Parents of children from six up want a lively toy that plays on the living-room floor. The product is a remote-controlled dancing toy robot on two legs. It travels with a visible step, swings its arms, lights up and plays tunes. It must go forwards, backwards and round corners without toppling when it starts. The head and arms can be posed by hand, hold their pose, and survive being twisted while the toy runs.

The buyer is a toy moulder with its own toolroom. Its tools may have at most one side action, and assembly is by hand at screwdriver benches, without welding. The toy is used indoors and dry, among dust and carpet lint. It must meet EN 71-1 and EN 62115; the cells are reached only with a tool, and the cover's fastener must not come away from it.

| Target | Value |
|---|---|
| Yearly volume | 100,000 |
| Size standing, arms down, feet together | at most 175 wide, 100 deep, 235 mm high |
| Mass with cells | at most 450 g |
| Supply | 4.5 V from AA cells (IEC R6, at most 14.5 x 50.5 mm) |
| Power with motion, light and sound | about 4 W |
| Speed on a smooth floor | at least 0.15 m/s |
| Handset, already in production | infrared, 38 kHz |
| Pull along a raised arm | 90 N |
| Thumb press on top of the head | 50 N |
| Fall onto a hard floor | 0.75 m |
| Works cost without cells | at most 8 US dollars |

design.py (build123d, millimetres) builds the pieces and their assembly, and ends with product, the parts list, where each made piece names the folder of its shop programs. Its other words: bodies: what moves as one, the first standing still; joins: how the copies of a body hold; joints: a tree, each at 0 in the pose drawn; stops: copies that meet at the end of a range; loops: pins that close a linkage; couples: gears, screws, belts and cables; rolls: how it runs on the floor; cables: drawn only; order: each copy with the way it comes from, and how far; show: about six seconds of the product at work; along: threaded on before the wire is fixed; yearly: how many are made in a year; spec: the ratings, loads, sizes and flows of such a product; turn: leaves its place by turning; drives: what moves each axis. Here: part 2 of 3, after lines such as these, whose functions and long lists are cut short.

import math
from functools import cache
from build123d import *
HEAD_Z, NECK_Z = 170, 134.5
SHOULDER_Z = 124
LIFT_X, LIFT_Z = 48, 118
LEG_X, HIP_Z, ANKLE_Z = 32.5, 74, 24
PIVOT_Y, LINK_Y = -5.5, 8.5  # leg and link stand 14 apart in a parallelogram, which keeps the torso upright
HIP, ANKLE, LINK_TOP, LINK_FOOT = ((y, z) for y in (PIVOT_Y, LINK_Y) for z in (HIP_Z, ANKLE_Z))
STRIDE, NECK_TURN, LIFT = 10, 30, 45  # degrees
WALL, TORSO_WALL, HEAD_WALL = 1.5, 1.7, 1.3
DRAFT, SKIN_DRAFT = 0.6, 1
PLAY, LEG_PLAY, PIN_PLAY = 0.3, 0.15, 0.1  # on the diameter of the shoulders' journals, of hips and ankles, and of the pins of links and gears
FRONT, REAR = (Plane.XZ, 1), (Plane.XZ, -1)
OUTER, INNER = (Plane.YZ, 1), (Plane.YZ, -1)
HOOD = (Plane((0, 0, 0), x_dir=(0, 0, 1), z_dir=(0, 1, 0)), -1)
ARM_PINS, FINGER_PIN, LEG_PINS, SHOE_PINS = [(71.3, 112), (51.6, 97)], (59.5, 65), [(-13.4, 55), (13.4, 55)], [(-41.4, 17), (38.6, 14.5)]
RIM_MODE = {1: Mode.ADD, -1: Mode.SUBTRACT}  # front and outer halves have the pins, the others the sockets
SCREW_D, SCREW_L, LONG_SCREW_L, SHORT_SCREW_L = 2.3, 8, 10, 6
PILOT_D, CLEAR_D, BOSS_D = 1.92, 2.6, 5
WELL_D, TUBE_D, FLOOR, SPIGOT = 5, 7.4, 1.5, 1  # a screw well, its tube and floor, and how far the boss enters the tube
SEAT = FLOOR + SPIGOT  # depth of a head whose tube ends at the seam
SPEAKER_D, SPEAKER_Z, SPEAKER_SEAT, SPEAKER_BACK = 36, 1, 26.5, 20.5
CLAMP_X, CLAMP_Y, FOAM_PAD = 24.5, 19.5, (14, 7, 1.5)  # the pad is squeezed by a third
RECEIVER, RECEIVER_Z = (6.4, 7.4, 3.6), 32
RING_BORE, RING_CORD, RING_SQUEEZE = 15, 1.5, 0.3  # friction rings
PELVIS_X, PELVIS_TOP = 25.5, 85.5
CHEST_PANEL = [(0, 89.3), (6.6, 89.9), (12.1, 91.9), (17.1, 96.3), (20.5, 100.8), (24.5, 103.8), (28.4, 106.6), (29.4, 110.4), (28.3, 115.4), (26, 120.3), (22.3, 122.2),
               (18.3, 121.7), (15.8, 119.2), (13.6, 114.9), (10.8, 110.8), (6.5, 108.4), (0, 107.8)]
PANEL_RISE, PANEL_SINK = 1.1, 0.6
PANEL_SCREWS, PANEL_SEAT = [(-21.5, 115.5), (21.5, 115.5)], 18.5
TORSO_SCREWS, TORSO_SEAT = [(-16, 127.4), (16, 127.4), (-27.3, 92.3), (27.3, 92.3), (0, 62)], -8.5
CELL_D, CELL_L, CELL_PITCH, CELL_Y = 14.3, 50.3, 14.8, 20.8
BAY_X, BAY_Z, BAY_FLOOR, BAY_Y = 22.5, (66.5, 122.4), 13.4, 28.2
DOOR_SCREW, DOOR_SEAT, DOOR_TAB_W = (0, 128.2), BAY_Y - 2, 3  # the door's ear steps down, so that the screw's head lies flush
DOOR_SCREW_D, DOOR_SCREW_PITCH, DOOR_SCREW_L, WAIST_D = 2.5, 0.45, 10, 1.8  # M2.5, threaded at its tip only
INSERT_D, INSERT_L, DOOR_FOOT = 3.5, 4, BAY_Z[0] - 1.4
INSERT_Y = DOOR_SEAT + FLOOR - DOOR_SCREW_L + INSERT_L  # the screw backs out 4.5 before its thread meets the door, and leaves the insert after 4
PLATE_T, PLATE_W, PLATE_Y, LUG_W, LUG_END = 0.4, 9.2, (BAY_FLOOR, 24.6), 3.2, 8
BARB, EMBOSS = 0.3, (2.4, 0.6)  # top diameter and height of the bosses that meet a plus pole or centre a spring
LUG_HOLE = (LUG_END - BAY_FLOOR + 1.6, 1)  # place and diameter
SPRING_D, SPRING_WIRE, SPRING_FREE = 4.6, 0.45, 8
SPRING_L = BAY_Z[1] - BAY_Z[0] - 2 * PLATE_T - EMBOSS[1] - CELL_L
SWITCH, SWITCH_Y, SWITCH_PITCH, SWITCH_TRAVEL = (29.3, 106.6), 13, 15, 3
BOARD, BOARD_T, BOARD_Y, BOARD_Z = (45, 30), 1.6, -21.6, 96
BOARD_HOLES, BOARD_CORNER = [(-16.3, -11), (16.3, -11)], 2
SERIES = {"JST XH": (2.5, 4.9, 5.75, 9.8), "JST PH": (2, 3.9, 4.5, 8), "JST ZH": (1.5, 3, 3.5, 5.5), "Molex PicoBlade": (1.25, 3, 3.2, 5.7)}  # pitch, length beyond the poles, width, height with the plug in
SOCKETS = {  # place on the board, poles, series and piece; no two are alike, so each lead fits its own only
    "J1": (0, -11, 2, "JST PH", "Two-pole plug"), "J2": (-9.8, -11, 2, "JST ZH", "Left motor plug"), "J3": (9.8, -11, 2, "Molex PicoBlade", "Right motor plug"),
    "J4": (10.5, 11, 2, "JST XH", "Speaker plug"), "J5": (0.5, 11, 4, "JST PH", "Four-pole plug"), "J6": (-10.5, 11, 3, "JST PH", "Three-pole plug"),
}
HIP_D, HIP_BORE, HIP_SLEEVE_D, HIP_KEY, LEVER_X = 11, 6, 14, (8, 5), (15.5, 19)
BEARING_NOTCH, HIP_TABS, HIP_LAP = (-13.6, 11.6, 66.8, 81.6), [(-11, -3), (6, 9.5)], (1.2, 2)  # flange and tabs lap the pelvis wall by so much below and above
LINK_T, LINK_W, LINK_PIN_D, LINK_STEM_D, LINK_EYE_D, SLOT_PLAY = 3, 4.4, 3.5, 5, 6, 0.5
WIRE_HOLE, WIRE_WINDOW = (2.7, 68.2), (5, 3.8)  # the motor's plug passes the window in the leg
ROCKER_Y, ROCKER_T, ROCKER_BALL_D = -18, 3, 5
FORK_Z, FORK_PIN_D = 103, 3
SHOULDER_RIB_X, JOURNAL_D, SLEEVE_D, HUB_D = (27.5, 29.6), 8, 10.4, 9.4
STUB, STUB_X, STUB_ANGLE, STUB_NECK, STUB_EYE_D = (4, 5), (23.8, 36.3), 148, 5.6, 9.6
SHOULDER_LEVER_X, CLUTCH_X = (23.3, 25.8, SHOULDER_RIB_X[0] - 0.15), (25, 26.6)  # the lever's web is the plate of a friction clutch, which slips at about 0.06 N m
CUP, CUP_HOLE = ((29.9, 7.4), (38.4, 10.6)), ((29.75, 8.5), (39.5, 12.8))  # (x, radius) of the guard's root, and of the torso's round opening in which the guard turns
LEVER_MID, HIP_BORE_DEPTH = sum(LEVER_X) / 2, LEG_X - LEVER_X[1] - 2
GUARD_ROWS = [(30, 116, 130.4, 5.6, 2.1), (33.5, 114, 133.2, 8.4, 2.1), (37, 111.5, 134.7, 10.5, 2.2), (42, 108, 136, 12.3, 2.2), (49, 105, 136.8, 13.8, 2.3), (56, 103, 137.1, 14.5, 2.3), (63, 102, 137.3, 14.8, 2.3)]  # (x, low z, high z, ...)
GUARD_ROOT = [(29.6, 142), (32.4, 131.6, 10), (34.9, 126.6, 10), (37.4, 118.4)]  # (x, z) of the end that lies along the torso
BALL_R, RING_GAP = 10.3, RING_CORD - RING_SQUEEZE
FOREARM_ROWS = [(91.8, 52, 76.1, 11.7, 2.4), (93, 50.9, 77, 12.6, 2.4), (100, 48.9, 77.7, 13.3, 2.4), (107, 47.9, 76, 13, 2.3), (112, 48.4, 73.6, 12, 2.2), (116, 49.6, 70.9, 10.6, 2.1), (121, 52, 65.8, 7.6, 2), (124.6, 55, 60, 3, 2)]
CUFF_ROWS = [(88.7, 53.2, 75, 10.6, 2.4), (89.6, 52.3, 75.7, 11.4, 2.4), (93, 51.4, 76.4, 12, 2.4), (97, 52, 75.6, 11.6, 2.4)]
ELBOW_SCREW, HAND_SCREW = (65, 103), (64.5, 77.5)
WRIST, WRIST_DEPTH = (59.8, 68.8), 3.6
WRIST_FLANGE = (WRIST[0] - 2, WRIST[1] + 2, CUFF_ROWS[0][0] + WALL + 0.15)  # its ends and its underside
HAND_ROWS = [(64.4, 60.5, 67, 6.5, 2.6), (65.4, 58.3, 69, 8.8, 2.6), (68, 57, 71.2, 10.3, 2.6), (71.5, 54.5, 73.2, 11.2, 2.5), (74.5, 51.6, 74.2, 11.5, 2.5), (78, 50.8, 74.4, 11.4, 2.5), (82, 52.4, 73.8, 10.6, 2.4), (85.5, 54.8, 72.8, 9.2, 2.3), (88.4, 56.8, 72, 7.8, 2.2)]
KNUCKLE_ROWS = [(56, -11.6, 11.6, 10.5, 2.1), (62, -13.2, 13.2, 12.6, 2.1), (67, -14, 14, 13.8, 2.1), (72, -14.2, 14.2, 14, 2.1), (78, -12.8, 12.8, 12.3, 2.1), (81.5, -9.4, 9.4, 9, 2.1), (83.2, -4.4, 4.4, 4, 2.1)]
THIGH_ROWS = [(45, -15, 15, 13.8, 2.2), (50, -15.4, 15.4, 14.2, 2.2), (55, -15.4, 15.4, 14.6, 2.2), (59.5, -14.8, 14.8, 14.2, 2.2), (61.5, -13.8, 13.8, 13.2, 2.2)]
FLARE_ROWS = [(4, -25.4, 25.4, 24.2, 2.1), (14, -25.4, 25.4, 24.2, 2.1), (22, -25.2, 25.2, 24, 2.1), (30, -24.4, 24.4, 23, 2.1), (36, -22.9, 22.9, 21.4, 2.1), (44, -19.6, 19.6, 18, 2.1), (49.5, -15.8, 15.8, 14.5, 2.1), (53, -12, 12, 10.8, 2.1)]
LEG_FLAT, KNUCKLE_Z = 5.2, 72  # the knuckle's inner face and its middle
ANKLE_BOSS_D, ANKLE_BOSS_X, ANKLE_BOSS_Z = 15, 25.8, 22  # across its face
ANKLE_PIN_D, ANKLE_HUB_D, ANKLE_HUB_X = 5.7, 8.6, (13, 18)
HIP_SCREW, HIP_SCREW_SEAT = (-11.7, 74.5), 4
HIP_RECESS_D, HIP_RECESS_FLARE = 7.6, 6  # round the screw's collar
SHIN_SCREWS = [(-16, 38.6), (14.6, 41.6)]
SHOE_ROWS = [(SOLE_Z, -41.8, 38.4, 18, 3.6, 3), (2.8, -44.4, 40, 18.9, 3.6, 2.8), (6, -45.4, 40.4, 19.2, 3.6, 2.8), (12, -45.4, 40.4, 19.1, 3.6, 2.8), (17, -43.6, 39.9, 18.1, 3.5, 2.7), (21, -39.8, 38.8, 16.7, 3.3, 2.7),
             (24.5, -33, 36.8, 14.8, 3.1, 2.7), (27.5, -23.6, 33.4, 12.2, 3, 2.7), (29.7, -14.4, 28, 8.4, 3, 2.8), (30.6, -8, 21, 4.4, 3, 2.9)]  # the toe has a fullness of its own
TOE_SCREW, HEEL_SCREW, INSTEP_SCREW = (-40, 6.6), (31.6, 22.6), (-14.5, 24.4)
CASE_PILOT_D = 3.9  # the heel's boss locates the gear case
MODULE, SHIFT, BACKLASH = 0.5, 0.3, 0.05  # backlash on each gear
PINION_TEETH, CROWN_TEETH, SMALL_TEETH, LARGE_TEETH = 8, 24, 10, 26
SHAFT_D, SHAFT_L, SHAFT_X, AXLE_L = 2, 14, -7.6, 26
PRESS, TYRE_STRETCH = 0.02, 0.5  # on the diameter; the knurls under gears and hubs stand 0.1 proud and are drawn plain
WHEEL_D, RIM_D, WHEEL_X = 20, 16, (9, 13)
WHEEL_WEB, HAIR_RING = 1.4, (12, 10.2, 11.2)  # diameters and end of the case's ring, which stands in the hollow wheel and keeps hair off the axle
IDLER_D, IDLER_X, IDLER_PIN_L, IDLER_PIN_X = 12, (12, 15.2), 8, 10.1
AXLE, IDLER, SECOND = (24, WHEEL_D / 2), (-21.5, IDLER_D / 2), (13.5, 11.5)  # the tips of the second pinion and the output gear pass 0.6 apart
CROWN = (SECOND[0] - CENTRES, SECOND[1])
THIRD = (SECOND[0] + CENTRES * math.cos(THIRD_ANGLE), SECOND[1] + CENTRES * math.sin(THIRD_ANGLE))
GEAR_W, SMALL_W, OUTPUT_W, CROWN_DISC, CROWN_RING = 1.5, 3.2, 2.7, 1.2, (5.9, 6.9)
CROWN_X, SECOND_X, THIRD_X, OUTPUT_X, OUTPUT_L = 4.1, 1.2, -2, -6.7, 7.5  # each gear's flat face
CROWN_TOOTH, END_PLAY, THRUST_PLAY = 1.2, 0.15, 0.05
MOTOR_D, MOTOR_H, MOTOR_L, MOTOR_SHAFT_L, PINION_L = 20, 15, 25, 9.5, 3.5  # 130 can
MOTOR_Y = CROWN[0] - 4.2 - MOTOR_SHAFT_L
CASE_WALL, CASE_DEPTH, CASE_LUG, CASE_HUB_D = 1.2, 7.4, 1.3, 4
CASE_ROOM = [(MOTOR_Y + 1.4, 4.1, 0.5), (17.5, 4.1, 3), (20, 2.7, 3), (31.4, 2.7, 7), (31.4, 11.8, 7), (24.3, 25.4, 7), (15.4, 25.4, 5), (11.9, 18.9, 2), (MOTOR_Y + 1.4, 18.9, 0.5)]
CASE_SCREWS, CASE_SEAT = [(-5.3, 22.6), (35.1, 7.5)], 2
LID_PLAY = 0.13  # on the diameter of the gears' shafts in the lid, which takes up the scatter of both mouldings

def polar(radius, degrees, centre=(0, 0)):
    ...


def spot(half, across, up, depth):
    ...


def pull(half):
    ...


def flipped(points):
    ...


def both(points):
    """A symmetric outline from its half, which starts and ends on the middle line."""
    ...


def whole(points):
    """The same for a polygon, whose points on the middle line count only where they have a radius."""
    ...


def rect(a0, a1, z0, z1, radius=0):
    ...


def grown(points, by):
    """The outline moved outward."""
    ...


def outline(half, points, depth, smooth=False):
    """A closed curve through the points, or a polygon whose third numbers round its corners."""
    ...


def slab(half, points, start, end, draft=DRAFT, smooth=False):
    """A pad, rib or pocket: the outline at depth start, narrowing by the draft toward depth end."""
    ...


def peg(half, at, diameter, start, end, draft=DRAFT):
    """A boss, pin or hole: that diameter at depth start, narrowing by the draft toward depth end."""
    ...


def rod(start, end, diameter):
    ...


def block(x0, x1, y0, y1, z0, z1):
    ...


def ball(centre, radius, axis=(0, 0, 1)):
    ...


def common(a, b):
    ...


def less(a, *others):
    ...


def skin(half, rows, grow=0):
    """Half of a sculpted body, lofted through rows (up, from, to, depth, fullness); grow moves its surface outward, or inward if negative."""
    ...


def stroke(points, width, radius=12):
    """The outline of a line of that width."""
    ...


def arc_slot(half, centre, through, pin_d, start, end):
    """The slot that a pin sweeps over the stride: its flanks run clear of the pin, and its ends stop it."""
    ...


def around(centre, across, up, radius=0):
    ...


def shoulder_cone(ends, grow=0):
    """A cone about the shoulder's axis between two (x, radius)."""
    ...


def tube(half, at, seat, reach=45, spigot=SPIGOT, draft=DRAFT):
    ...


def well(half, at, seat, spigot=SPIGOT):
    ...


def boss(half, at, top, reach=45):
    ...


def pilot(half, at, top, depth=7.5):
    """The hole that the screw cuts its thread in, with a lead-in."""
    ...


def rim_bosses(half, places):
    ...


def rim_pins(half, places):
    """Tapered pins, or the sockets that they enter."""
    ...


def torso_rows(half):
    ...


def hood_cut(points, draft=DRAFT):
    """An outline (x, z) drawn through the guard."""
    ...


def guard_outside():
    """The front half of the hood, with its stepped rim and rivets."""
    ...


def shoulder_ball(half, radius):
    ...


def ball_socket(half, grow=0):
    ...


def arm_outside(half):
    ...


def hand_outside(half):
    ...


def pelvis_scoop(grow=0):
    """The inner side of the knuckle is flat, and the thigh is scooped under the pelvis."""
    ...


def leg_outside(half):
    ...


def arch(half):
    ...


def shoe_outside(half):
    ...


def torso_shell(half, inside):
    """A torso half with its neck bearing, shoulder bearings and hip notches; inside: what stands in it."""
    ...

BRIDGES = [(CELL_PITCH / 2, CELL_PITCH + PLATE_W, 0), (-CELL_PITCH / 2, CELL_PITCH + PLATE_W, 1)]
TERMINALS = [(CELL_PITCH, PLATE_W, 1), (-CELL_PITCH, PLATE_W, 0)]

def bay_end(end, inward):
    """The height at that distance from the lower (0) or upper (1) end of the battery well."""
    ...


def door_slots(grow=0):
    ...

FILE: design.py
@cache
def make_torso_rear():
    # With the battery well, the switch's seat and the screw wells
    posts = [(SWITCH[0], SWITCH[1] + way * SWITCH_PITCH / 2) for way in (-1, 1)]
    bay = slab(REAR, rect(-BAY_X - 1.8, BAY_X + 1.8, BAY_Z[0] - 1.5, BAY_Z[1] + 2, 1), BAY_FLOOR - 1.4, 45, -DRAFT)
    ties = [slab(REAR, rect(BAY_X, SWITCH[0], z - 1, z + 1), SWITCH_Y + 0.3, 40, -DRAFT) for _, z in posts] + [slab(REAR, rect(SHOULDER_RIB_X[1] - 2, SHOULDER_RIB_X[1] + 0.6, posts[1][1], SHOULDER_Z - 5), SWITCH_Y + 0.6, 40, -DRAFT)]
    ties += [slab(REAR, rect(-1.6, 1.6, BAY_Z[1] + 1, NECK_Z - 1), INSERT_Y - INSERT_L - 2, 40, -DRAFT)]
    with BuildPart() as pocket:
        add(slab(REAR, rect(-BAY_X, BAY_X, BAY_Z[0] + 0.1, BAY_Z[1] - 0.1, 0.5), BAY_FLOOR, 35, -DRAFT))
        for end in (0, 1):  # rails for the contact plates
            add(slab(REAR, rect(-30, 30, *sorted((bay_end(end, -2), bay_end(end, PLATE_T + 1.3)))), BAY_FLOOR - 1, PLATE_Y[1]), mode=Mode.SUBTRACT)
        for x, width, end in BRIDGES + TERMINALS:
            slot = [(PLATE_Y[0], bay_end(end, 0)), (BAY_Y + 1, bay_end(end, -0.18)), (BAY_Y + 1, bay_end(end, PLATE_T + 0.2)), (PLATE_Y[0], bay_end(end, PLATE_T + 0.02))]
            add(slab(OUTER, slot, x - width / 2 - 0.05, x + width / 2 + 0.05, 0))
            add(slab(REAR, rect(x - width / 2 + 1, x + width / 2 - 1, *sorted((bay_end(end, 0.3), bay_end(end, 3)))), BAY_FLOOR, PLATE_Y[1] + 0.5, -DRAFT))
        for x in (-CELL_PITCH / 2, CELL_PITCH / 2):  # ribs between the cells
            add(slab(REAR, rect(x - 0.7, x + 0.7, BAY_Z[0] + 8, BAY_Z[1] - 8), BAY_FLOOR - 1, BAY_FLOOR + 3.5), mode=Mode.SUBTRACT)
    with BuildPart() as shell:
        add(torso_shell(REAR, [bay, *ties, *(tube(REAR, at, TORSO_SEAT) for at in TORSO_SCREWS), *(peg(REAR, at, 4.4, SWITCH_Y, 45, -DRAFT) for at in posts), peg(REAR, DOOR_SCREW, 2 * INSERT_D, INSERT_Y - INSERT_L - 2.4, 45, -DRAFT)]))
        add([tube(REAR, at, TORSO_SEAT, 0) for at in TORSO_SCREWS])
        add(pocket.part, mode=Mode.SUBTRACT)
        add([hole for at in TORSO_SCREWS for hole in well(REAR, at, TORSO_SEAT)], mode=Mode.SUBTRACT)
        add(door_slots(), mode=Mode.SUBTRACT)
        add([block(x - LUG_W / 2 - 0.2, x + LUG_W / 2 + 0.2, LUG_END, BAY_FLOOR + 0.2, bay_end(end, 0), bay_end(end, 1.1)) for x, _, end in TERMINALS], mode=Mode.SUBTRACT)
        add([peg(REAR, DOOR_SCREW, INSERT_D + 0.3, INSERT_Y, 30, -DRAFT), peg(REAR, DOOR_SCREW, INSERT_D - PRESS, INSERT_Y - INSERT_L - 1.2, 30, 0)], mode=Mode.SUBTRACT)
        add([hole for at in posts for hole in pilot(REAR, at, SWITCH_Y, 6.2)], mode=Mode.SUBTRACT)
        add(slab(REAR, rect(SWITCH[0] - 1.75, SWITCH[0] + 1.75, SWITCH[1] - 3.4, SWITCH[1] + 3.4, 0.4), 15, 30, -DRAFT), mode=Mode.SUBTRACT)
    return shell.part


@cache
def make_chest_panel():
    rows = torso_rows(FRONT)
    with BuildPart() as panel:
        add(common(skin(FRONT, rows, PANEL_RISE), slab(FRONT, grown(both(CHEST_PANEL), -0.2), 15, 45, 0.5, smooth=True)))
        add(less(skin(FRONT, rows, -PANEL_SINK), *(boss(FRONT, at, PANEL_SEAT + FLOOR) for at in PANEL_SCREWS)), mode=Mode.SUBTRACT)  # bosses
        add([hole for at in PANEL_SCREWS for hole in pilot(FRONT, at, PANEL_SEAT + FLOOR, 7.1)], mode=Mode.SUBTRACT)
    return panel.part


@cache
def moulded_door():
    # It tips out about two tabs that hook down into the well's lower wall; the screw stays in its tapped ear
    tabs = [(x - DOOR_TAB_W / 2, x + DOOR_TAB_W / 2) for x in (-CELL_PITCH / 2, CELL_PITCH / 2)]
    low, high, hook = DOOR_FOOT, BAY_Z[1] + 1.4, BAY_Z[0] + 0.15
    with BuildPart() as door:
        add(slab(REAR, whole([(0, low), (BAY_X + 1.6, low, 2), (BAY_X + 1.6, high, 2), (3.8, high), (3.8, high + 2), (0, high + 2)]), BAY_Y, BAY_Y + FLOOR, 2))
        add(slab(REAR, [(-3.9, high + 0.5), (3.9, high + 0.5), (3.9, DOOR_SCREW[1] + 3.2, 3), (-3.9, DOOR_SCREW[1] + 3.2, 3)], DOOR_SEAT, DOOR_SEAT + FLOOR, 0))
        add(block(-3.8, 3.8, DOOR_SEAT + 1, BAY_Y, high + 0.5, high + 2))
        add([block(a - 0.2, b + 0.2, BAY_Y - 1, BAY_Y + 3, low - 1, hook) for a, b in tabs], mode=Mode.SUBTRACT)
        add([block(a, b, BAY_Y - 3.1, BAY_Y + 0.5, hook, hook + 1.5) for a, b in tabs])
        add([block(a, b, BAY_Y - 3.1, BAY_Y - 1.8, hook - 2.4, hook + 1) for a, b in tabs])
        add([slab(REAR, rect(-6, 6, z, z + 1.2, 0.5), BAY_Y + 1, BAY_Y + FLOOR + 0.5, 20) for z in (108, 111, 114)])  # finger grip
    return door.part


def make_battery_door():
    with BuildPart() as door:
        add(moulded_door())
        add(peg(REAR, DOOR_SCREW, DOOR_SCREW_D, DOOR_SEAT - 1, DOOR_SEAT + 3, 0), mode=Mode.SUBTRACT)
    return door.part


def plate_outline(width, lug):
    """A contact plate in the flat; y = 0 is the edge that stands on the floor of the well. A barb on each side bites into the slot."""
    height, reach, x = PLATE_Y[1] - PLATE_Y[0], LUG_END - PLATE_Y[0], width / 2
    tail = [(LUG_W / 2, reach, 0.6), (LUG_W / 2, 0, 0.3)] if lug else []
    side = [*tail, (x, 0, 0.8), (x, 4, 0), (x + BARB, 6, 0), (x, 6.2, 0), (x, height, 0.4)]
    return side + flipped(side[::-1])


def emboss_places(width):
    return [(way * (width - PLATE_W) / 2, CELL_Y - PLATE_Y[0]) for way in ((-1, 1) if width > PLATE_W else (0,))]


def contact_plate(width, lug):
    top, height = EMBOSS
    with BuildPart() as plate:
        with BuildSketch():
            add(Face(outline((Plane.XY, 1), plate_outline(width, lug), 0)))
            if lug:
                with Locations((0, LUG_HOLE[0])):
                    Circle(LUG_HOLE[1] / 2, mode=Mode.SUBTRACT)
        extrude(amount=PLATE_T)
        for level, mode in ((PLATE_T, Mode.ADD), (0, Mode.SUBTRACT)):
            with Locations(*((*at, level) for at in emboss_places(width))):
                Cone(top / 2 + height, top / 2, height, align=(Align.CENTER, Align.CENTER, Align.MIN), mode=mode)
    return plate.part


def make_contact_bridge():
    # Joins two cells
    return contact_plate(BRIDGES[0][1], False)


def make_contact_terminal():
    # Its lug passes the floor of the well and takes a lead
    return contact_plate(PLATE_W, True)


def make_contact_spring():
    # Presses on the minus pole of an AA cell (IEC R6)
    with BuildPart() as spring:
        with BuildSketch():
            Circle(SPRING_D / 2)
            Circle(SPRING_D / 2 - SPRING_WIRE, mode=Mode.SUBTRACT)
        extrude(amount=SPRING_L)
    return spring.part


def make_main_board():
    # Behind the chest panel
    with BuildPart() as board:
        with BuildSketch():
            RectangleRounded(*BOARD, BOARD_CORNER)
            with Locations(*BOARD_HOLES):
                Circle(2.7 / 2, mode=Mode.SUBTRACT)
        extrude(amount=BOARD_T)
    return board.part


# ================================================================ hip gear
@cache
def make_rocker():
    """Lies in the plane z = 0, about its post."""
    slot, tip = ROCKER_BALL_D / 2 + 0.1, LEVER_MID + 1.5
    arm = [(LEVER_MID - 3.5, slot + 3.5, 4), (tip, slot + 1.5, 1), (tip, slot, 0.3), (LEVER_MID - 3.3, slot, 1.2)]
    points = arm + [(x, -y, r) for x, y, r in arm[::-1]]
    with BuildPart() as rocker:
        with BuildSketch():
            add(Face(outline((Plane.XY, 1), points + flipped(points[::-1]), 0)))
            Circle((BOSS_D + 0.2) / 2, mode=Mode.SUBTRACT)
        extrude(amount=ROCKER_T, dir=(0, 0, 1))
    return rocker.part


@cache
def make_hip_lever():
    """About the hip axis, x: a ball in front works the rocker, and a fork above swings the arm."""
    thick, pin, reach, middle = LEVER_X[1] - LEVER_X[0], FORK_Z - HIP_Z, ROCKER_Y - PIVOT_Y, -PIVOT_Y
    gap, side = FORK_PIN_D / 2 + 0.1, FORK_PIN_D / 2 + 2.1
    prong = [(2.2, pin - 7, 3), (side, pin - 4.5, 3), (side, pin + 4.6, 0.6), (gap + 0.7, pin + 4.6, 0.3), (gap, pin + 3.4, 1), (gap, pin - 2, 1.5)]
    fork = [(middle + y, z, r) for y, z, r in prong + flipped(prong[::-1])]
    points = [(6.5, -5.5, 4), (6.5, 4, 3), (4.8, 7, 3), *fork, (-2, 5.5, 2), (-5, 5.2, 2), (reach + 4.5, 1.9, 2), (reach, 1.6), (reach, -1.6), (reach + 4.5, -1.9, 2), (-5, -5.5, 3)]
    with BuildPart() as lever:
        for half in (OUTER, INNER):
            add(slab(half, points, 0, thick / 2, 0))
        add(ball((0, reach, 0), ROCKER_BALL_D / 2, (0, 0, 1)))
        Box(2 * thick, HIP_KEY[0] + 0.05, HIP_KEY[1] + 0.05, mode=Mode.SUBTRACT)
    return lever.part


BEARING_X = PELVIS_X - TORSO_WALL - 0.15, PELVIS_X + 0.05  # the groove that slides on the pelvis wall


def hip_bore(grow=0):
    """Drafted like the leg's journal, so that the play is even."""
    return peg(OUTER, HIP, HIP_D + LEG_PLAY + 2 * grow, LEG_X - LEG_FLAT, LEVER_X[1] + 0.15)


def tab_windows():
    """The notches of the bearing's flange that lie behind its tabs."""
    z0, z1 = BEARING_NOTCH[2:]
    return [block(20, BEARING_X[1], a - 0.3, b + 0.3, *edge) for a, b in HIP_TABS for edge in ((z0 - 4, z0 + 0.1), (z1 - 0.1, z1 + 4))]


@cache
def make_hip_bearing_left():
    """Slides into the notch of the pelvis wall, which it grips between a flange inside and four tabs outside. The motor leads lie in its open notch."""
    (y0, y1, z0, z1), (inside, outside), (below, above) = BEARING_NOTCH, BEARING_X, HIP_LAP
    face = LEG_X - LEG_FLAT - 0.15
    flange = [(y0 - 1.8, z0 - below, 2.5), (y1 + 0.2, z0 - below, 0.4), (y1 + 0.2, z1 + above, 0.4), (y0 - 1.8, z1 + above, 1.5)]
    with BuildPart() as bearing:
        add(less(slab(OUTER, flange, inside - WALL, inside, 0), *tab_windows()))
        add(slab(OUTER, grown(rect(*BEARING_NOTCH, 2), -0.1), inside, outside, 0))
        add([slab(OUTER, rect(a, b, *edge, 0.6), outside, face - 0.2, 0) for a, b in HIP_TABS for edge in ((z0 - below, z0 + 2.5), (z1 - 2.5, z1 + above))])
        add([peg(OUTER, HIP, HIP_SLEEVE_D, outside, face, 0), peg(OUTER, HIP, HIP_SLEEVE_D, inside, LEVER_X[1] + 0.15)])
        add([peg(OUTER, LINK_TOP, LINK_STEM_D, outside, LEG_X - LINK_T / 2 - 0.15), peg(OUTER, LINK_TOP, LINK_PIN_D, outside, LEG_X + 2.6, 0)])
        chamfer(bearing.edges().sort_by(Axis.X)[-1], 0.4)
        add([hip_bore(), peg(OUTER, HIP, HIP_D + 1, face + 0.1, face - 0.5, 45), peg(OUTER, LINK_TOP, 2, inside - 2, LEG_X - LINK_T)], mode=Mode.SUBTRACT)
        add(slab(OUTER, rect(WIRE_HOLE[0] - 1.3, WIRE_HOLE[0] + 1.7, z0 - 4, WIRE_HOLE[1] + 1.5, 1), 20, 28, 0), mode=Mode.SUBTRACT)
    return bearing.part


def make_hip_bearing_right():
    return mirror(make_hip_bearing_left(), Plane.YZ)


@cache
def make_leg_link():
    """Lies in the plane z = 0; as long between its eyes as the leg is from ankle to hip."""
    length = HIP_Z - ANKLE_Z
    with BuildPart() as link:
        with BuildSketch():
            Rectangle(length, LINK_W)
            with Locations((-length / 2, 0), (length / 2, 0)):
                Circle(LINK_EYE_D / 2)
                Circle((LINK_PIN_D + PIN_PLAY) / 2, mode=Mode.SUBTRACT)
        extrude(amount=LINK_T)
    return link.part


# ================================================================ shoulders and arms
def guard_room(wall=WALL):
    behind = [(x + wall + 0.2, z, *r) for x, z, *r in GUARD_ROOT]
    return common(skin(HOOD, GUARD_ROWS, -wall + 0.4), hood_cut(behind + [(behind[-1][0] + 5, 100), (70, 100), (70, 142)], 0))


def stub_holes():
    """The stub's bar in the guard's hub, and the pocket for its shoulder."""
    y, z = STUB[0] / 2 + 0.05, STUB[1] / 2 + 0.05
    return [block(20, 40, -y, y, SHOULDER_Z - z, SHOULDER_Z + z), block(STUB_X[1], 44, -y - 0.1, y + 0.1, SHOULDER_Z - 3.6, SHOULDER_Z + 3.5)]


def cup_room(grow=0):
    (x0, r0), (x1, r1) = CUP
    slope = (r1 - r0) / (x1 - x0)
    return shoulder_cone(((x0 + WALL, r0 + slope * WALL), (x1 + 1, r1 + slope)), grow - WALL)


@cache
def make_shoulder_guard():
    with BuildPart() as guard:
        add(less(guard_outside(), guard_room()))
        mirror(about=Plane.XZ)
        add(less(shoulder_cone(CUP), *(slab(half, rect(20, CUP[0][0], 100, 140), 0, 15, -DRAFT) for half in (FRONT, REAR))))
        add(cup_room(), mode=Mode.SUBTRACT)
        add(peg(OUTER, (0, SHOULDER_Z), HUB_D, CUP[0][0] + 0.5, STUB_X[1] + 1))  # hub and journal
        add(rod((CLUTCH_X[1], 0, SHOULDER_Z), (31, 0, SHOULDER_Z), JOURNAL_D))
        add(ball((LIFT_X, 0, LIFT_Z), BALL_R + 0.3), mode=Mode.SUBTRACT)
        add(stub_holes(), mode=Mode.SUBTRACT)
    return guard.part


def stub_edge(side, radius, turn=0, gap=0):
    """A point on the lower (1) or upper (-1) edge of the stub's neck."""
    return polar(STUB_NECK / 2 + gap, STUB_ANGLE + turn + 90 * side, polar(radius, STUB_ANGLE + turn, (LIFT_X, LIFT_Z)))

@cache
def make_shoulder_stub():
    # Its bar keys the guard, its round end carries the clutch, and its eye is the pivot of the arm's lift
    (start, shoulder), z, bar = STUB_X, STUB[1] / 2, CLUTCH_X[1] + 0.3
    points = [(bar, SHOULDER_Z + z - 0.4), (bar, SHOULDER_Z - z + 0.4), (bar + 0.4, SHOULDER_Z - z), (shoulder, SHOULDER_Z - z), (shoulder, SHOULDER_Z - 3.4), stub_edge(1, 10.2), stub_edge(1, 0),
              stub_edge(-1, 0), stub_edge(-1, 10.2), (shoulder + 2.5, SHOULDER_Z + 3.2), (shoulder, SHOULDER_Z + 3.2), (shoulder, SHOULDER_Z + z), (bar + 0.4, SHOULDER_Z + z)]
    with BuildPart() as stub:
        with BuildSketch(Plane.XZ):
            Polygon(*points, align=None)
            with Locations((LIFT_X, LIFT_Z)):
                Circle(STUB_EYE_D / 2)
                Circle((BOSS_D + 0.2) / 2, mode=Mode.SUBTRACT)
        extrude(amount=STUB[0] / 2, both=True)
        add(common(rod((start, 0, SHOULDER_Z), (bar + 1, 0, SHOULDER_Z), STUB[1] - 0.1), block(20, 40, -STUB[0] / 2, STUB[0] / 2, 100, 140)))
        add(pilot(OUTER, (0, SHOULDER_Z), start, 8.7), mode=Mode.SUBTRACT)
    return stub.part


@cache
def make_shoulder_lever():
    # Its pin rides in the fork of the hip lever. It turns on the guard's journal, and takes the arm along only by the rubber ring that presses its web
    (back, face, hub), centre = SHOULDER_LEVER_X, (0, SHOULDER_Z)
    with BuildPart() as lever:
        with BuildSketch(Plane.YZ.offset(back)):
            Polygon((-4, SHOULDER_Z), (-2.8, FORK_Z), (2.8, FORK_Z), (4, SHOULDER_Z), align=None)
            with Locations((0, FORK_Z)):
                Circle(2.8)
        extrude(amount=face - back)
        add([peg(OUTER, centre, SLEEVE_D + 2.2, back, hub), peg(OUTER, centre, SLEEVE_D, hub, CUP[0][0] - 0.15, 0)])
        add([peg(OUTER, (0, FORK_Z), FORK_PIN_D + 1.2, back, LEVER_X[1] + 0.6, 3), peg(OUTER, (0, FORK_Z), FORK_PIN_D, back, LEVER_X[0] - 0.5, 0)])
        chamfer(lever.edges().sort_by(Axis.X)[0], 0.4)
        add([peg(OUTER, centre, JOURNAL_D + 0.2, CLUTCH_X[1], 31, -0.5), peg(OUTER, centre, BOSS_D + 2 * RING_CORD + 0.3, CLUTCH_X[0], 22, -0.5), peg(OUTER, centre, STUB[1] + 0.3, 20, 30, 0)], mode=Mode.SUBTRACT)
    return lever.part


def ball_slot(half):
    """The stub's way through the ball; its ends stop the lift."""
    points = [stub_edge(1, 5, 0, 0.03), stub_edge(1, 13, 0, 0.03), polar(15, STUB_ANGLE - LIFT / 2, (LIFT_X, LIFT_Z)), stub_edge(-1, 13, -LIFT, 0.03), stub_edge(-1, 5, -LIFT, 0.03)]
    return slab(half, points, -1, STUB[0] / 2 + 0.15, 0)


def wrist_notch(half):
    return slab(half, rect(WRIST[0] - 0.05, WRIST[1] + 0.05, 80, CUFF_ROWS[0][0] + 3), -1, WRIST_DEPTH + 0.05, 0)


def arm_room(half, wall=WALL):
    forearm = less(skin(half, FOREARM_ROWS, -wall).fuse(skin(half, CUFF_ROWS, -wall)), ball_socket(half, wall))
    return [forearm, shoulder_ball(half, BALL_R - wall)]


def arm_shell(half, inside):
    """The front cheek carries a rubber ring, which presses the stub's eye on the rear one."""
    cheek = peg(half, (LIFT_X, LIFT_Z), 8.4, STUB[0] / 2 + (RING_GAP if half is FRONT else 0), 12, -DRAFT)
    with BuildPart() as shell:
        add(arm_outside(half))
        add([less(room, cheek, *inside, *rim_bosses(half, ARM_PINS)) for room in arm_room(half)], mode=Mode.SUBTRACT)
        add(rim_pins(half, ARM_PINS), mode=RIM_MODE[half[1]])
        add([ball_slot(half), wrist_notch(half)], mode=Mode.SUBTRACT)
    return shell.part


LIFT_SEAT = STUB[0] / 2 + FLOOR


@cache
def make_arm_front_left():
    with BuildPart() as shell:
        add(arm_shell(FRONT, [boss(FRONT, ELBOW_SCREW, -SPIGOT)]))
        add(boss(FRONT, ELBOW_SCREW, -SPIGOT, 0))
        add(peg(FRONT, (LIFT_X, LIFT_Z), BOSS_D - 0.1, -STUB[0] / 2, 4, -1))
        add(pilot(FRONT, ELBOW_SCREW, -SPIGOT, 11) + pilot(FRONT, (LIFT_X, LIFT_Z), -STUB[0] / 2, 10.6), mode=Mode.SUBTRACT)
    return shell.part


@cache
def make_arm_rear_left():
    with BuildPart() as shell:
        add(arm_shell(REAR, [tube(REAR, ELBOW_SCREW, SEAT)]))
        add(well(REAR, ELBOW_SCREW, SEAT) + well(REAR, (LIFT_X, LIFT_Z), LIFT_SEAT, 0), mode=Mode.SUBTRACT)
    return shell.part


def make_arm_front_right():
    return mirror(make_arm_front_left(), Plane.YZ)


def make_arm_rear_right():
    return mirror(make_arm_rear_left(), Plane.YZ)


def wrist_bore(half):
    return slab(half, rect(WRIST[0] + 1.4, WRIST[1] - 1.4, 85, 100), -1, WRIST_DEPTH - 1.4, 0)


def hand_shell(half, inside):
    # With the rectangular wrist, whose flange lies inside the cuff
    a, b, sill = WRIST_FLANGE
    with BuildPart() as shell:
        add(hand_outside(half))
        add(slab(half, rect(*WRIST, HAND_ROWS[-1][0] - 1, sill + 1), 0, WRIST_DEPTH))
        add(slab(half, [(a, sill), (b, sill), (b, sill + 0.6), (b - 0.9, sill + 1.5), (a + 0.9, sill + 1.5), (a, sill + 0.6)], 0, WRIST_DEPTH + 2))
        add(less(skin(half, HAND_ROWS, -WALL), inside), mode=Mode.SUBTRACT)
        add(wrist_bore(half), mode=Mode.SUBTRACT)
        add(rim_pins(half, [FINGER_PIN]), mode=RIM_MODE[half[1]])
    return shell.part


@cache
def make_hand_front_left():
    with BuildPart() as shell:
        add(hand_shell(FRONT, boss(FRONT, HAND_SCREW, -SPIGOT)))
        add(boss(FRONT, HAND_SCREW, -SPIGOT, 0))
        add(pilot(FRONT, HAND_SCREW, -SPIGOT, 10.5), mode=Mode.SUBTRACT)
    return shell.part


@cache
def make_hand_rear_left():
    with BuildPart() as shell:
        add(hand_shell(REAR, tube(REAR, HAND_SCREW, SEAT)))
        add(well(REAR, HAND_SCREW, SEAT), mode=Mode.SUBTRACT)
    return shell.part


def make_hand_front_right():
    return mirror(make_hand_front_left(), Plane.YZ)


def make_hand_rear_right():
    return mirror(make_hand_rear_left(), Plane.YZ)


# ================================================================ legs and shoes
def leg_room(half, wall=WALL):
    with BuildPart() as room:
        for rows in (FLARE_ROWS, THIGH_ROWS, KNUCKLE_ROWS):
            add(skin(half, rows, -wall))
        if half is INNER:
            add(pelvis_scoop(wall), mode=Mode.SUBTRACT)
    return room.part


def leg_shell(half, inside):
    # A leg half with its arches
    tip, face = ANKLE_HUB_X
    with BuildPart() as room:
        add(leg_room(half))
        add(peg(half, (0, ANKLE_BOSS_Z), ANKLE_BOSS_D - 1, ANKLE_BOSS_X - 2, 19, -20))
        add(peg(half, ANKLE, ANKLE_HUB_D - 0.6, face + 0.2, 30, -2), mode=Mode.SUBTRACT)
        add([peg(half, ANKLE, ANKLE_PIN_D, face + 2, tip + 1), peg(half, ANKLE, ANKLE_PIN_D - 0.15, tip + 1, tip + 0.5, 30)], mode=Mode.SUBTRACT)
        add([*inside, *rim_bosses(half, LEG_PINS)], mode=Mode.SUBTRACT)
    with BuildPart() as shell:
        add(leg_outside(half))
        add(room.part, mode=Mode.SUBTRACT)
        add([arch(half), peg(half, ANKLE, 2.7, tip, ANKLE_BOSS_X - 3, 1)], mode=Mode.SUBTRACT)
        add(rim_pins(half, LEG_PINS), mode=RIM_MODE[half[1]])
    return shell.part


def hip_recess(grow=0):
    """The scoop in the knuckle in which the hip screw's head shows."""
    return peg(OUTER, HIP_SCREW, HIP_RECESS_D + 2 * grow, HIP_SCREW_SEAT - grow, 16, -HIP_RECESS_FLARE)


@cache
def make_leg_outer_left():
    # A rib keeps the link on its pin, and a ribbed peg enters the hip's journal, so that both halves bear it
    keeper = slab(OUTER, around(LINK_TOP, 1.2, 7), 2.9, 20, -DRAFT)
    lining = peg(OUTER, HIP_SCREW, HIP_RECESS_D + 2, -1, 16, -HIP_RECESS_FLARE * 0.8)
    ribs = [common(slab(OUTER, around(HIP, *sides), -3.5, 20, -0.5), peg(OUTER, HIP, HIP_BORE - 0.15, -3.5, 20, -0.5)) for sides in ((1.2, 8), (8, 1.2))]
    with BuildPart() as shell:
        add(leg_shell(OUTER, [keeper, lining, *ribs, *(boss(OUTER, at, -SPIGOT) for at in SHIN_SCREWS)]))
        add([boss(OUTER, at, -SPIGOT, 0) for at in SHIN_SCREWS])
        add([common(rib, block(-5, 0, -20, 20, 60, 90)) for rib in ribs])
        add([hole for at in SHIN_SCREWS for hole in pilot(OUTER, at, -SPIGOT, 11.5)], mode=Mode.SUBTRACT)
        add([hip_recess(), *well(OUTER, HIP_SCREW, HIP_SCREW_SEAT, HIP_SCREW_SEAT - FLOOR)[1:]], mode=Mode.SUBTRACT)
    return shell.part


@cache
def make_leg_inner_left():
    # With the hip's hollow journal, which runs on to the seam and is ribbed to the knuckle, its key, the slot for the link's pin and the window for the motor leads
    top, journal, end = FLOOR - HIP_SCREW_SEAT, LEG_X - LEVER_X[1], LEG_X - LEVER_X[0] - 0.1
    ribs = [slab(INNER, points, -0.5, 10, -DRAFT) for points in (rect(PIVOT_Y - 0.6, PIVOT_Y + 0.6, 60.5, 85), stroke([HIP, (3, 82.5)], 1.2))]
    with BuildPart() as shell:
        add(leg_shell(INNER, [peg(INNER, HIP_SCREW, TUBE_D - 0.6, -1, 10, -DRAFT), peg(INNER, HIP, HIP_D - 0.6, -1, 10, -1), *ribs, *(tube(INNER, at, SEAT, draft=1) for at in SHIN_SCREWS)]))
        add(boss(INNER, HIP_SCREW, top, 0.5))
        add(peg(INNER, HIP, HIP_D, LEG_FLAT, journal))
        add(slab(INNER, around(HIP, *HIP_KEY, 0.5), journal - 0.1, end))
        add([hole for at in SHIN_SCREWS for hole in well(INNER, at, SEAT)], mode=Mode.SUBTRACT)
        add(pilot(INNER, HIP_SCREW, top, 7) + pilot(OUTER, HIP, -end, 7), mode=Mode.SUBTRACT)
        add([peg(INNER, HIP, HIP_BORE, -0.1, HIP_BORE_DEPTH, 1), peg(INNER, HIP, HIP_BORE + 1, -0.1, 0.6, 45)], mode=Mode.SUBTRACT)
        add([arc_slot(INNER, HIP, LINK_TOP, LINK_STEM_D, 2.5, 7), slab(INNER, around(WIRE_HOLE, *WIRE_WINDOW, 0.6), 2.5, 7, 0)], mode=Mode.SUBTRACT)
    return shell.part


def make_leg_outer_right():
    return mirror(make_leg_outer_left(), Plane.YZ)


def make_leg_inner_right():
    return mirror(make_leg_inner_left(), Plane.YZ)


def shoe_windows(half, grow=0):
    # Openings for the wheels, the idlers, and the link and leads
    windows = [(rect(AXLE[0] - 7.6, AXLE[0] + 7.6, -12, 3.4), WHEEL_X[1] + 0.5), (rect(IDLER[0] - 5.8, IDLER[0] + 5.8, -12, 3.4), IDLER_X[1] + 0.3), (rect(-7, 13.5, 28, 45), 4)]
    return [slab(half, grown(points, grow), -1, depth + grow) for points, depth in windows]


def shoe_shell(half, inside):
    tip, face = ANKLE_HUB_X
    toe_rib = slab(half, rect(-50, TOE_SCREW[0], 2, TOE_SCREW[1] + 1), CASE_LUG + 0.2, 20, -DRAFT)
    with BuildPart() as shell:
        add(shoe_outside(half))
        add(peg(half, ANKLE, ANKLE_HUB_D, face, 9, -DRAFT))
        add(less(skin(half, SHOE_ROWS, -WALL), toe_rib, peg(half, ANKLE, ANKLE_HUB_D - 0.2, tip - 2, 25, -DRAFT), peg(half, IDLER, 4.6, IDLER_X[1] + 0.2, 25, -DRAFT), *inside, *rim_bosses(half, SHOE_PINS)), mode=Mode.SUBTRACT)
        add(rim_pins(half, SHOE_PINS), mode=RIM_MODE[half[1]])
        add(shoe_windows(half), mode=Mode.SUBTRACT)
        add([peg(half, ANKLE, ANKLE_PIN_D + LEG_PLAY, face + 2, 8), peg(half, IDLER, SHAFT_D + 0.05, 15, IDLER_PIN_X + IDLER_PIN_L + 0.05, 0)], mode=Mode.SUBTRACT)
    return shell.part


SHOE_SEAT = CASE_LUG + FLOOR  # toe and heel screws clamp the gear case's lugs


@cache
def make_shoe_outer_left():
    with BuildPart() as shell:
        add(shoe_shell(OUTER, [boss(OUTER, TOE_SCREW, CASE_LUG), boss(OUTER, HEEL_SCREW, CASE_LUG), boss(OUTER, INSTEP_SCREW, -SPIGOT)]))
        add([boss(OUTER, INSTEP_SCREW, -SPIGOT, 0), peg(OUTER, HEEL_SCREW, CASE_PILOT_D, CASE_LUG, -SPIGOT)])
        add(pilot(OUTER, TOE_SCREW, CASE_LUG, 8.2) + pilot(OUTER, HEEL_SCREW, -SPIGOT, 10.5) + pilot(OUTER, INSTEP_SCREW, -SPIGOT, 11), mode=Mode.SUBTRACT)
    return shell.part


@cache
def make_shoe_inner_left():
    with BuildPart() as shell:
        add(shoe_shell(INNER, [tube(INNER, TOE_SCREW, SHOE_SEAT, spigot=0), tube(INNER, HEEL_SCREW, SHOE_SEAT, spigot=0), tube(INNER, INSTEP_SCREW, SEAT)]))
        add(well(INNER, TOE_SCREW, SHOE_SEAT, 0) + well(INNER, HEEL_SCREW, SHOE_SEAT, 0) + well(INNER, INSTEP_SCREW, SEAT), mode=Mode.SUBTRACT)
    return shell.part


def make_shoe_outer_right():
    return mirror(make_shoe_outer_left(), Plane.YZ)


def make_shoe_inner_right():
    return mirror(make_shoe_inner_left(), Plane.YZ)


# ================================================================ foot drive
def motor_bed(half, grow, y0, y1, z0, z1):
    """Half the can's round, between two heights."""
    return common(rod((0, y0 - 1, CROWN[1]), (0, y1 + 1, CROWN[1]), MOTOR_D + 2 * grow), slab(half, rect(y0, y1, z0, z1), 0, 15, 0.5))


def case_half(half, hubs):
    """One half of the closed gear room and of the motor's cradle; hubs: the depth at which each shaft's boss ends. The gears' shafts are tight in the outer half, and slip into the lid."""
    low, high, back = CROWN[1] - MOTOR_H / 2, CROWN[1] + MOTOR_H / 2, MOTOR_Y - MOTOR_L
    shafts = (CROWN, SECOND, THIRD, AXLE)
    bore, end_depth = (SHAFT_D - PRESS, SHAFT_X + SHAFT_L) if half is OUTER else (SHAFT_D + LID_PLAY, -SHAFT_X)
    toe = [(TOE_SCREW[0] - 2.8, 3, 2.6), (back - 0.5, 3), (back - 0.5, 6.2), (back - 2.6, 6.2), (back - 3.6, TOE_SCREW[1] + 2.8, 1), (TOE_SCREW[0] - 2.8, TOE_SCREW[1] + 2.8, 2.6)]
    with BuildPart() as case:
        add(slab(half, grown(CASE_ROOM, CASE_WALL), 0, CASE_DEPTH + CASE_WALL, 1))
        add(motor_bed(half, CASE_WALL + 0.1, back - 1.4, MOTOR_Y + 1, low - 1.15, high + 0.05))
        add(peg(half, IDLER, 4.6, IDLER_X[0] - 0.2, 7, -1))
        add(less(peg(half, AXLE, HAIR_RING[0], CASE_DEPTH + 0.4, HAIR_RING[2]), peg(half, AXLE, HAIR_RING[1], CASE_DEPTH, HAIR_RING[2] + 1, -DRAFT)))
        add([slab(half, points, 0, CASE_LUG) for points in (toe, rect(22, HEEL_SCREW[0] + 3, HEEL_SCREW[1] - 3, HEEL_SCREW[1] + 3, 2.8))])
        (y0, z0), (y1, z1) = CASE_SCREWS
        add([slab(half, points, 0, CASE_SEAT if half is INNER else 7.8) for points in (rect(y0 - 2.5, y0 + 2.5, high + 0.3, z0 + 2.5, 1), rect(y1 - 4, y1 + 2.5, z1 - 2.5, z1 + 2.5, 1))])
        add(slab(half, rect(LINK_FOOT[0] - 3.2, LINK_FOOT[0] + 8, high, LINK_FOOT[1] + 3.2, 2), LINK_T / 2 + 0.2, LINK_T / 2 + 1.8))  # cheek for the link
        add(less(slab(half, CASE_ROOM, -0.5, CASE_DEPTH, 1), *(peg(half, at, CASE_HUB_D + 0.2 * (at is AXLE), end, 10, -1) for at, end in zip(shafts, hubs))), mode=Mode.SUBTRACT)
        add(motor_bed(half, 0.05, back - 0.1, MOTOR_Y + 0.1, low - 0.1, high + 3), mode=Mode.SUBTRACT)
        add(motor_bed(half, 0.05, back - 3, back + 1, CROWN[1] - 2, high + 3), mode=Mode.SUBTRACT)
        add([rod((0, MOTOR_Y - 1, CROWN[1]), (0, MOTOR_Y + 2, CROWN[1]), 6.1), rod((0, back - 2.2, CROWN[1]), (0, back + 1, CROWN[1]), 10.1)], mode=Mode.SUBTRACT)
        add([peg(half, at, bore, -3, 0.1 + end_depth, 0) for at in shafts[:3]], mode=Mode.SUBTRACT)
        add([peg(half, AXLE, SHAFT_D + PIN_PLAY, -3, 10, 0), peg(half, IDLER, SHAFT_D + 0.05, IDLER_PIN_X - 0.05, 15, 0)], mode=Mode.SUBTRACT)
        add([peg(half, TOE_SCREW, CLEAR_D, -1, 2, 0), peg(half, HEEL_SCREW, CASE_PILOT_D + PIN_PLAY, -1, 2, 0)], mode=Mode.SUBTRACT)
    return case.part


CROWN_L_TOTAL = CROWN_X - SECOND_X + GEAR_W + 0.2


@cache
def make_gear_case():
    """The +x half, which takes the screws."""
    with BuildPart() as case:
        add(case_half(OUTER, (CROWN_X + THRUST_PLAY, CROWN_X + 0.4, THIRD_X + END_PLAY, OUTPUT_X + OUTPUT_L + END_PLAY)))
        add(peg(OUTER, THIRD, CASE_HUB_D, THIRD_X + END_PLAY, 0, -1))
        add(peg(OUTER, (CROWN[0] - CROWN_RING[0], CROWN[1]), 1.8, CROWN_X + 2 * THRUST_PLAY, CASE_DEPTH + 0.1, -1))  # backs the crown gear where the pinion presses it
        add(peg(OUTER, THIRD, SHAFT_D - PRESS, -3, 1, 0), mode=Mode.SUBTRACT)
        way = math.degrees(math.atan2(SECOND[1] - THIRD[1], SECOND[0] - THIRD[0]))
        add(slab(OUTER, [polar(along, way, polar(across, way + 90, THIRD)) for along, across in ((0, -2.5), (2.5, -2.5), (2.5, 2.5), (0, 2.5))], -3, SECOND_X + 0.5, 0), mode=Mode.SUBTRACT)  # half of this boss gives way to the second gear
        add([hole for at in CASE_SCREWS for hole in pilot(OUTER, at, 0, 6.8)], mode=Mode.SUBTRACT)
        add(peg(OUTER, LINK_FOOT, LINK_PIN_D + 0.05, 0, 5, 0), mode=Mode.SUBTRACT)
    return case.part


@cache
def make_gear_case_lid():
    """The -x half, with the pin for the leg's link."""
    length = GEAR_W + SMALL_W + END_PLAY
    with BuildPart() as case:
        add(case_half(INNER, (CROWN_L_TOTAL - CROWN_X + END_PLAY, length - SECOND_X, length - THIRD_X, END_PLAY - OUTPUT_X)))
        add([peg(INNER, LINK_FOOT, LINK_PIN_D, LINK_T / 2 + 1, -LINK_T / 2 - 1.3, 0.5), peg(INNER, LINK_FOOT, LINK_PIN_D - 0.1, -LINK_T / 2 - 1.3, -LINK_T / 2 - 1.7, 40)])
        add([peg(INNER, at, CLEAR_D, -1, 3, 0) for at in CASE_SCREWS], mode=Mode.SUBTRACT)
    return case.part


def gear_face(teeth, shift, topped):
    """Involute teeth of 20 degrees; one points along +x."""
    pitch, angle = MODULE * teeth / 2, math.radians(20)
    base, tip, root = pitch * math.cos(angle), pitch + MODULE * (1 + shift) - topped, pitch - MODULE * (1.25 - shift)
    involute = lambda a: math.tan(a) - a
    width = lambda r: math.degrees((math.pi / 2 + 2 * shift * math.tan(angle) - BACKLASH / MODULE) / teeth + involute(angle) - involute(math.acos(min(base / r, 1))))
    radii, edges = (root, (max(base, root) + pitch + MODULE * shift) / 2, tip), []
    for k in range(teeth):
        rise, fall, beyond = ([polar(r, 360 * n / teeth + way * width(r)) for r in radii] for n, way in ((k, -1), (k, 1), (k + 1, -1)))
        edges += [Edge.make_three_point_arc(*rise), Edge.make_line(rise[2], fall[2]), Edge.make_three_point_arc(*fall[::-1]), Edge.make_line(fall[0], beyond[0])]
    return Face(Wire(edges))


def toothed(teeth, shift, start, end, topped=0):
    return Solid.extrude(gear_face(teeth, shift, topped).moved(Pos(0, 0, start)), (0, 0, end - start))


@cache
def make_motor_pinion():
    with BuildPart() as gear:
        add(toothed(PINION_TEETH, SHIFT, 0, PINION_L, topped=0.05))
        Hole((SHAFT_D - PRESS) / 2)
    return gear.part


@cache
def make_crown_gear():
    """A ring of face teeth, and a pinion whose shoulder keeps the next gear in its place."""
    inner, outer = CROWN_RING
    height, shoulder = CROWN_TOOTH, CROWN_X - SECOND_X - END_PLAY
    section = lambda r, root, tip: outline(OUTER, [(-root, CROWN_DISC - 0.1), (root, CROWN_DISC - 0.1), (tip, CROWN_DISC + height), (-tip, CROWN_DISC + height)], r)
    tooth = Solid.make_loft([section(inner, 0.5, 0.14), section(outer, 0.62, 0.1)], ruled=True)
    with BuildPart() as gear:
        Cylinder(outer + 0.05, CROWN_DISC, align=(Align.CENTER, Align.CENTER, Align.MIN))
        with PolarLocations(0, CROWN_TEETH):
            add(tooth)
        Cylinder(3.3, shoulder, align=(Align.CENTER, Align.CENTER, Align.MIN))
        add(toothed(SMALL_TEETH, SHIFT, shoulder, CROWN_L_TOTAL))
        Hole((SHAFT_D + PIN_PLAY) / 2)
    return gear.part


@cache
def make_compound_gear():
    with BuildPart() as gear:
        add(toothed(LARGE_TEETH, -SHIFT, 0, GEAR_W))
        add(toothed(SMALL_TEETH, SHIFT, GEAR_W, GEAR_W + SMALL_W))
        Hole((SHAFT_D + PIN_PLAY) / 2)
    return gear.part


@cache
def make_output_gear():
    with BuildPart() as gear:
        add(toothed(LARGE_TEETH, -SHIFT, 0, OUTPUT_W))
        add(peg((Plane.XY, 1), (0, 0), 3.8, OUTPUT_W, OUTPUT_L))
        Hole((SHAFT_D - PRESS) / 2)
    return gear.part


@cache
def make_wheel_hub():
    width, bore, rim = WHEEL_X[1] - WHEEL_X[0], (SHAFT_D - PRESS) / 2, RIM_D / 2
    with BuildPart() as hub:
        with BuildSketch(Plane.XZ):
            Polygon((bore + 0.25, 0), (2.5, 0), (2.6, width - WHEEL_WEB), (rim - 1.4, width - WHEEL_WEB), (rim - 1.3, 0), (rim, 0), (rim, width - 0.4), (rim - 0.3, width), (bore, width), (bore, 0.3), align=None)
        revolve(axis=Axis.Z)
    return hub.part


@cache
def make_tyre():
    with BuildPart() as tyre:
        with BuildSketch():
            Circle(WHEEL_D / 2)
            Circle((RIM_D - TYRE_STRETCH) / 2, mode=Mode.SUBTRACT)
        extrude(amount=WHEEL_X[1] - WHEEL_X[0])
        fillet(tyre.edges().filter_by(GeomType.CIRCLE).group_by(SortBy.RADIUS)[-1], 0.6)
    return tyre.part


@cache
def make_idler_wheel():
    width, bore, rim = IDLER_X[1] - IDLER_X[0], (SHAFT_D + 0.2) / 2, IDLER_D / 2
    with BuildPart() as wheel:
        with BuildSketch(Plane.XZ):
            Polygon((bore, 0), (rim - 0.4, 0), (rim, 0.4), (rim, width - 0.5), (rim - 0.4, width - 0.1), (rim - 1.4, width - 0.1), (rim - 1.5, 1.4), (2.4, 1.4), (2.3, width), (bore, width), align=None)
        revolve(axis=Axis.Z)
    return wheel.part


def pin(length):
    with BuildPart() as part:
        Cylinder(SHAFT_D / 2, length, align=(Align.CENTER, Align.CENTER, Align.MIN))
        chamfer(part.edges().filter_by(GeomType.CIRCLE), 0.2)
    return part.part


def make_drive_axle():
    """Knurled under the gear and the wheels."""
    return pin(AXLE_L)


# ================================================================ bought parts
def make_gear_shaft():
    return pin(SHAFT_L)


def make_idler_pin():
    return pin(IDLER_PIN_L)


def tapping_screw(length, washer=0):
    rise = 0.6 if washer else 0
    collar = [(washer / 2, 0), (washer / 2, rise), (2.2, rise)] if washer else [(2.2, 0)]
    with BuildPart() as screw:
        with BuildSketch(Plane.XZ):
            Polygon((0, -length), (0.25, -length), (SCREW_D / 2, 1.84 - length), (SCREW_D / 2, 0), *collar, (2.2, 1.1), (1.45, 1.9), (0, 1.9), align=None)
        revolve(axis=Axis.Z)
        with BuildSketch(Plane.XY.offset(1)):
            Rectangle(2.4, 0.5)
            Rectangle(0.5, 2.4)
        extrude(amount=1, mode=Mode.SUBTRACT)
    return screw.part


def make_screw():
    return tapping_screw(SCREW_L)


def make_long_screw():
    return tapping_screw(LONG_SCREW_L)


def make_short_screw():
    return tapping_screw(SHORT_SCREW_L)


def make_washer_screw():
    return tapping_screw(SCREW_L, 7)


def make_door_screw():
    r, waist, thread = DOOR_SCREW_D / 2, WAIST_D / 2, INSERT_L - DOOR_SCREW_L
    with BuildPart() as screw:
        with BuildSketch(Plane.XZ):
            Polygon((0, -DOOR_SCREW_L), (r - 0.3, -DOOR_SCREW_L), (r, 0.3 - DOOR_SCREW_L), (r, thread - 0.1), (waist, thread), (waist, 0), (2.5, 0), (2.5, 0.9), (1.45, 2.1), (0, 2.1), align=None)
        revolve(axis=Axis.Z)
        with BuildSketch(Plane.XY.offset(1.1)):
            Rectangle(2.6, 0.6)
            Rectangle(0.6, 2.6)
        extrude(amount=1, mode=Mode.SUBTRACT)
    return screw.part


def make_door_insert():
    with BuildPart() as insert:
        Cylinder(INSERT_D / 2, INSERT_L, align=(Align.CENTER, Align.CENTER, Align.MAX))
        Hole(DOOR_SCREW_D / 2)
    return insert.part


def make_motor():
    with BuildPart() as motor:
        with BuildSketch():
            Circle(MOTOR_D / 2)
            Rectangle(MOTOR_D, MOTOR_H, mode=Mode.INTERSECT)
        extrude(amount=-MOTOR_L)
        add([rod((0, 0, 0), (0, 0, 1.6), 6), rod((0, 0, -MOTOR_L - 2), (0, 0, -MOTOR_L), 10)])
        add(rod((0, 0, -MOTOR_L), (0, 0, 2), SHAFT_D + 0.06), mode=Mode.SUBTRACT)
    return motor.part


def make_motor_shaft():
    with BuildPart() as shaft:
        add(rod((0, 0, 0.05 - MOTOR_L), (0, 0, MOTOR_SHAFT_L), SHAFT_D))
    return shaft.part


def make_cell():
    r = CELL_D / 2
    with BuildPart() as cell:
        with BuildSketch(Plane.XZ):
            Polygon((0, 0), (r - 0.4, 0), (r, 0.5), (r, CELL_L - 1.7), (r - 0.4, CELL_L - 1.2), (2.55, CELL_L - 1.2), (2.55, CELL_L), (0, CELL_L), align=None)
        revolve(axis=Axis.Z)
    return cell.part


def make_speaker():
    """Its face is z = 0, with the magnet toward +z."""
    r, height = SPEAKER_D / 2, SPEAKER_SEAT - SPEAKER_BACK
    with BuildPart() as speaker:
        with BuildSketch(Plane.XZ):
            Polygon((0, 0.6), (6, 1.4), (r - 1.5, 0.5), (r - 1.5, 0), (r, 0), (r, 2.2), (r - 2, 2.6), (9, 3.2), (9, height), (0, height), align=None)
        revolve(axis=Axis.Z)
    return speaker.part


def make_foam_pad():
    with BuildPart() as pad:
        Box(*FOAM_PAD, align=(Align.CENTER, Align.CENTER, Align.MIN))
    return pad.part


def make_eye_led():
    with BuildPart() as led:
        add([rod((0, 0, 0), (0, 0, 1), 3.8), rod((0, 0, 1), (0, 0, 3.66), 3), ball((0, 0, 3.66), 1.5), block(-1.5, 1.5, -0.25, 0.25, -4, 0)])
    return led.part


def make_receiver():
    """Type 1838. Lies on its back, with its lens up and its leads toward -y: output, ground and supply, from -x to +x."""
    width, length, height = RECEIVER
    with BuildPart() as receiver:
        Box(width, length, height, align=(Align.CENTER, Align.CENTER, Align.MIN))
        add(ball((0, 0.8, height - 0.4), 2.1))
        add([block(x - 0.25, x + 0.25, -length / 2 + 0.4, -length / 2 + 0.9, -3, 0) for x in (-2.54, 0, 2.54)])
    return receiver.part

def make_switch():
    """Its face is z = 0, with the knob toward +z; it slides along y."""
    with BuildPart() as switch:
        add([block(-2.9, 2.9, -5.2, 5.2, -5, 0), block(-2.9, 2.9, -9.8, 9.8, -0.5, 0)])
        add([block(-0.6, 0.6, y - 0.2, y + 0.2, -8, -5) for y in (-3, 0, 3)])
        add(block(-2.1, 2.1, -2.5 - SWITCH_TRAVEL / 2, 2.5 + SWITCH_TRAVEL / 2, -2.6, -0.5), mode=Mode.SUBTRACT)
        add(block(-1.55, 1.55, -1.7 - SWITCH_TRAVEL / 2, 1.7 + SWITCH_TRAVEL / 2, -1, 1), mode=Mode.SUBTRACT)
        add([rod((0, y, -1), (0, y, 1), CLEAR_D) for y in (-SWITCH_PITCH / 2, SWITCH_PITCH / 2)], mode=Mode.SUBTRACT)
    return switch.part


def make_switch_knob():
    with BuildPart() as knob:
        add([block(-2.05, 2.05, -2.48, 2.48, -2.55, -0.55), block(-1.5, 1.5, -1.5, 1.5, -0.6, 12)])
    return knob.part


def socket(reference):
    """A keyed socket with its plug in it."""
    poles, series = SOCKETS[reference][2:4]
    pitch, ends, width, height = SERIES[series]
    x, y = ((poles - 1) * pitch + ends) / 2, width / 2
    with BuildPart() as part:
        add([block(-x, x, -y, y, 0, height - 1.5), block(0.5 - x, x - 0.5, 0.6 - y, y - 0.6, height - 1.5, height), block(1.4 - x, x - 1.4, y - 0.6, y, height - 1.5, height - 0.7)])
    return part.part


def friction_ring(bore):
    with BuildPart() as ring:
        Torus((bore + RING_CORD) / 2, RING_CORD / 2)
    return ring.part


# ================================================================ places
SIDES = {"left": 1, "right": -1}
HEAD = Pos(0, 0, HEAD_Z)
LEGS = [Pos(side * LEG_X, 0, 0) for side in SIDES.values()]
SHOULDERS = [Rot(0, 0, 0), Rot(0, 0, 180)]
BOARD_PLACE = Plane((0, BOARD_Y, BOARD_Z), x_dir=(-1, 0, 0), z_dir=(0, 1, 0)).location
SWITCH_PLACE = Plane((SWITCH[0], SWITCH_Y, SWITCH[1]), x_dir=(-1, 0, 0), z_dir=(0, 1, 0)).location
CELLS = [(CELL_PITCH, 0), (0, 1), (-CELL_PITCH, 0)]  # x, and the end of the well at which its minus pole and spring lie


def facing(half, at, depth, side=1, way=1, clock=0):
    """A place on a half, with its z along the pull (or against it); side -1 mirrors it to the robot's right."""
    point, axis = spot(half, *at, depth), pull(half) * way
    return Plane((side * point.X, point.Y, point.Z), x_dir=half[0].x_dir, z_dir=(side * axis.X, axis.Y, axis.Z)).location * Rot(0, 0, clock)


def on_shaft(at, x, way, turn=0):
    """A place on a shaft of the foot drive, turned about x."""
    return Pos(x, *at) * Rot(turn, 0, 0) * Plane((0, 0, 0), x_dir=(0, 1, 0), z_dir=(way, 0, 0)).location
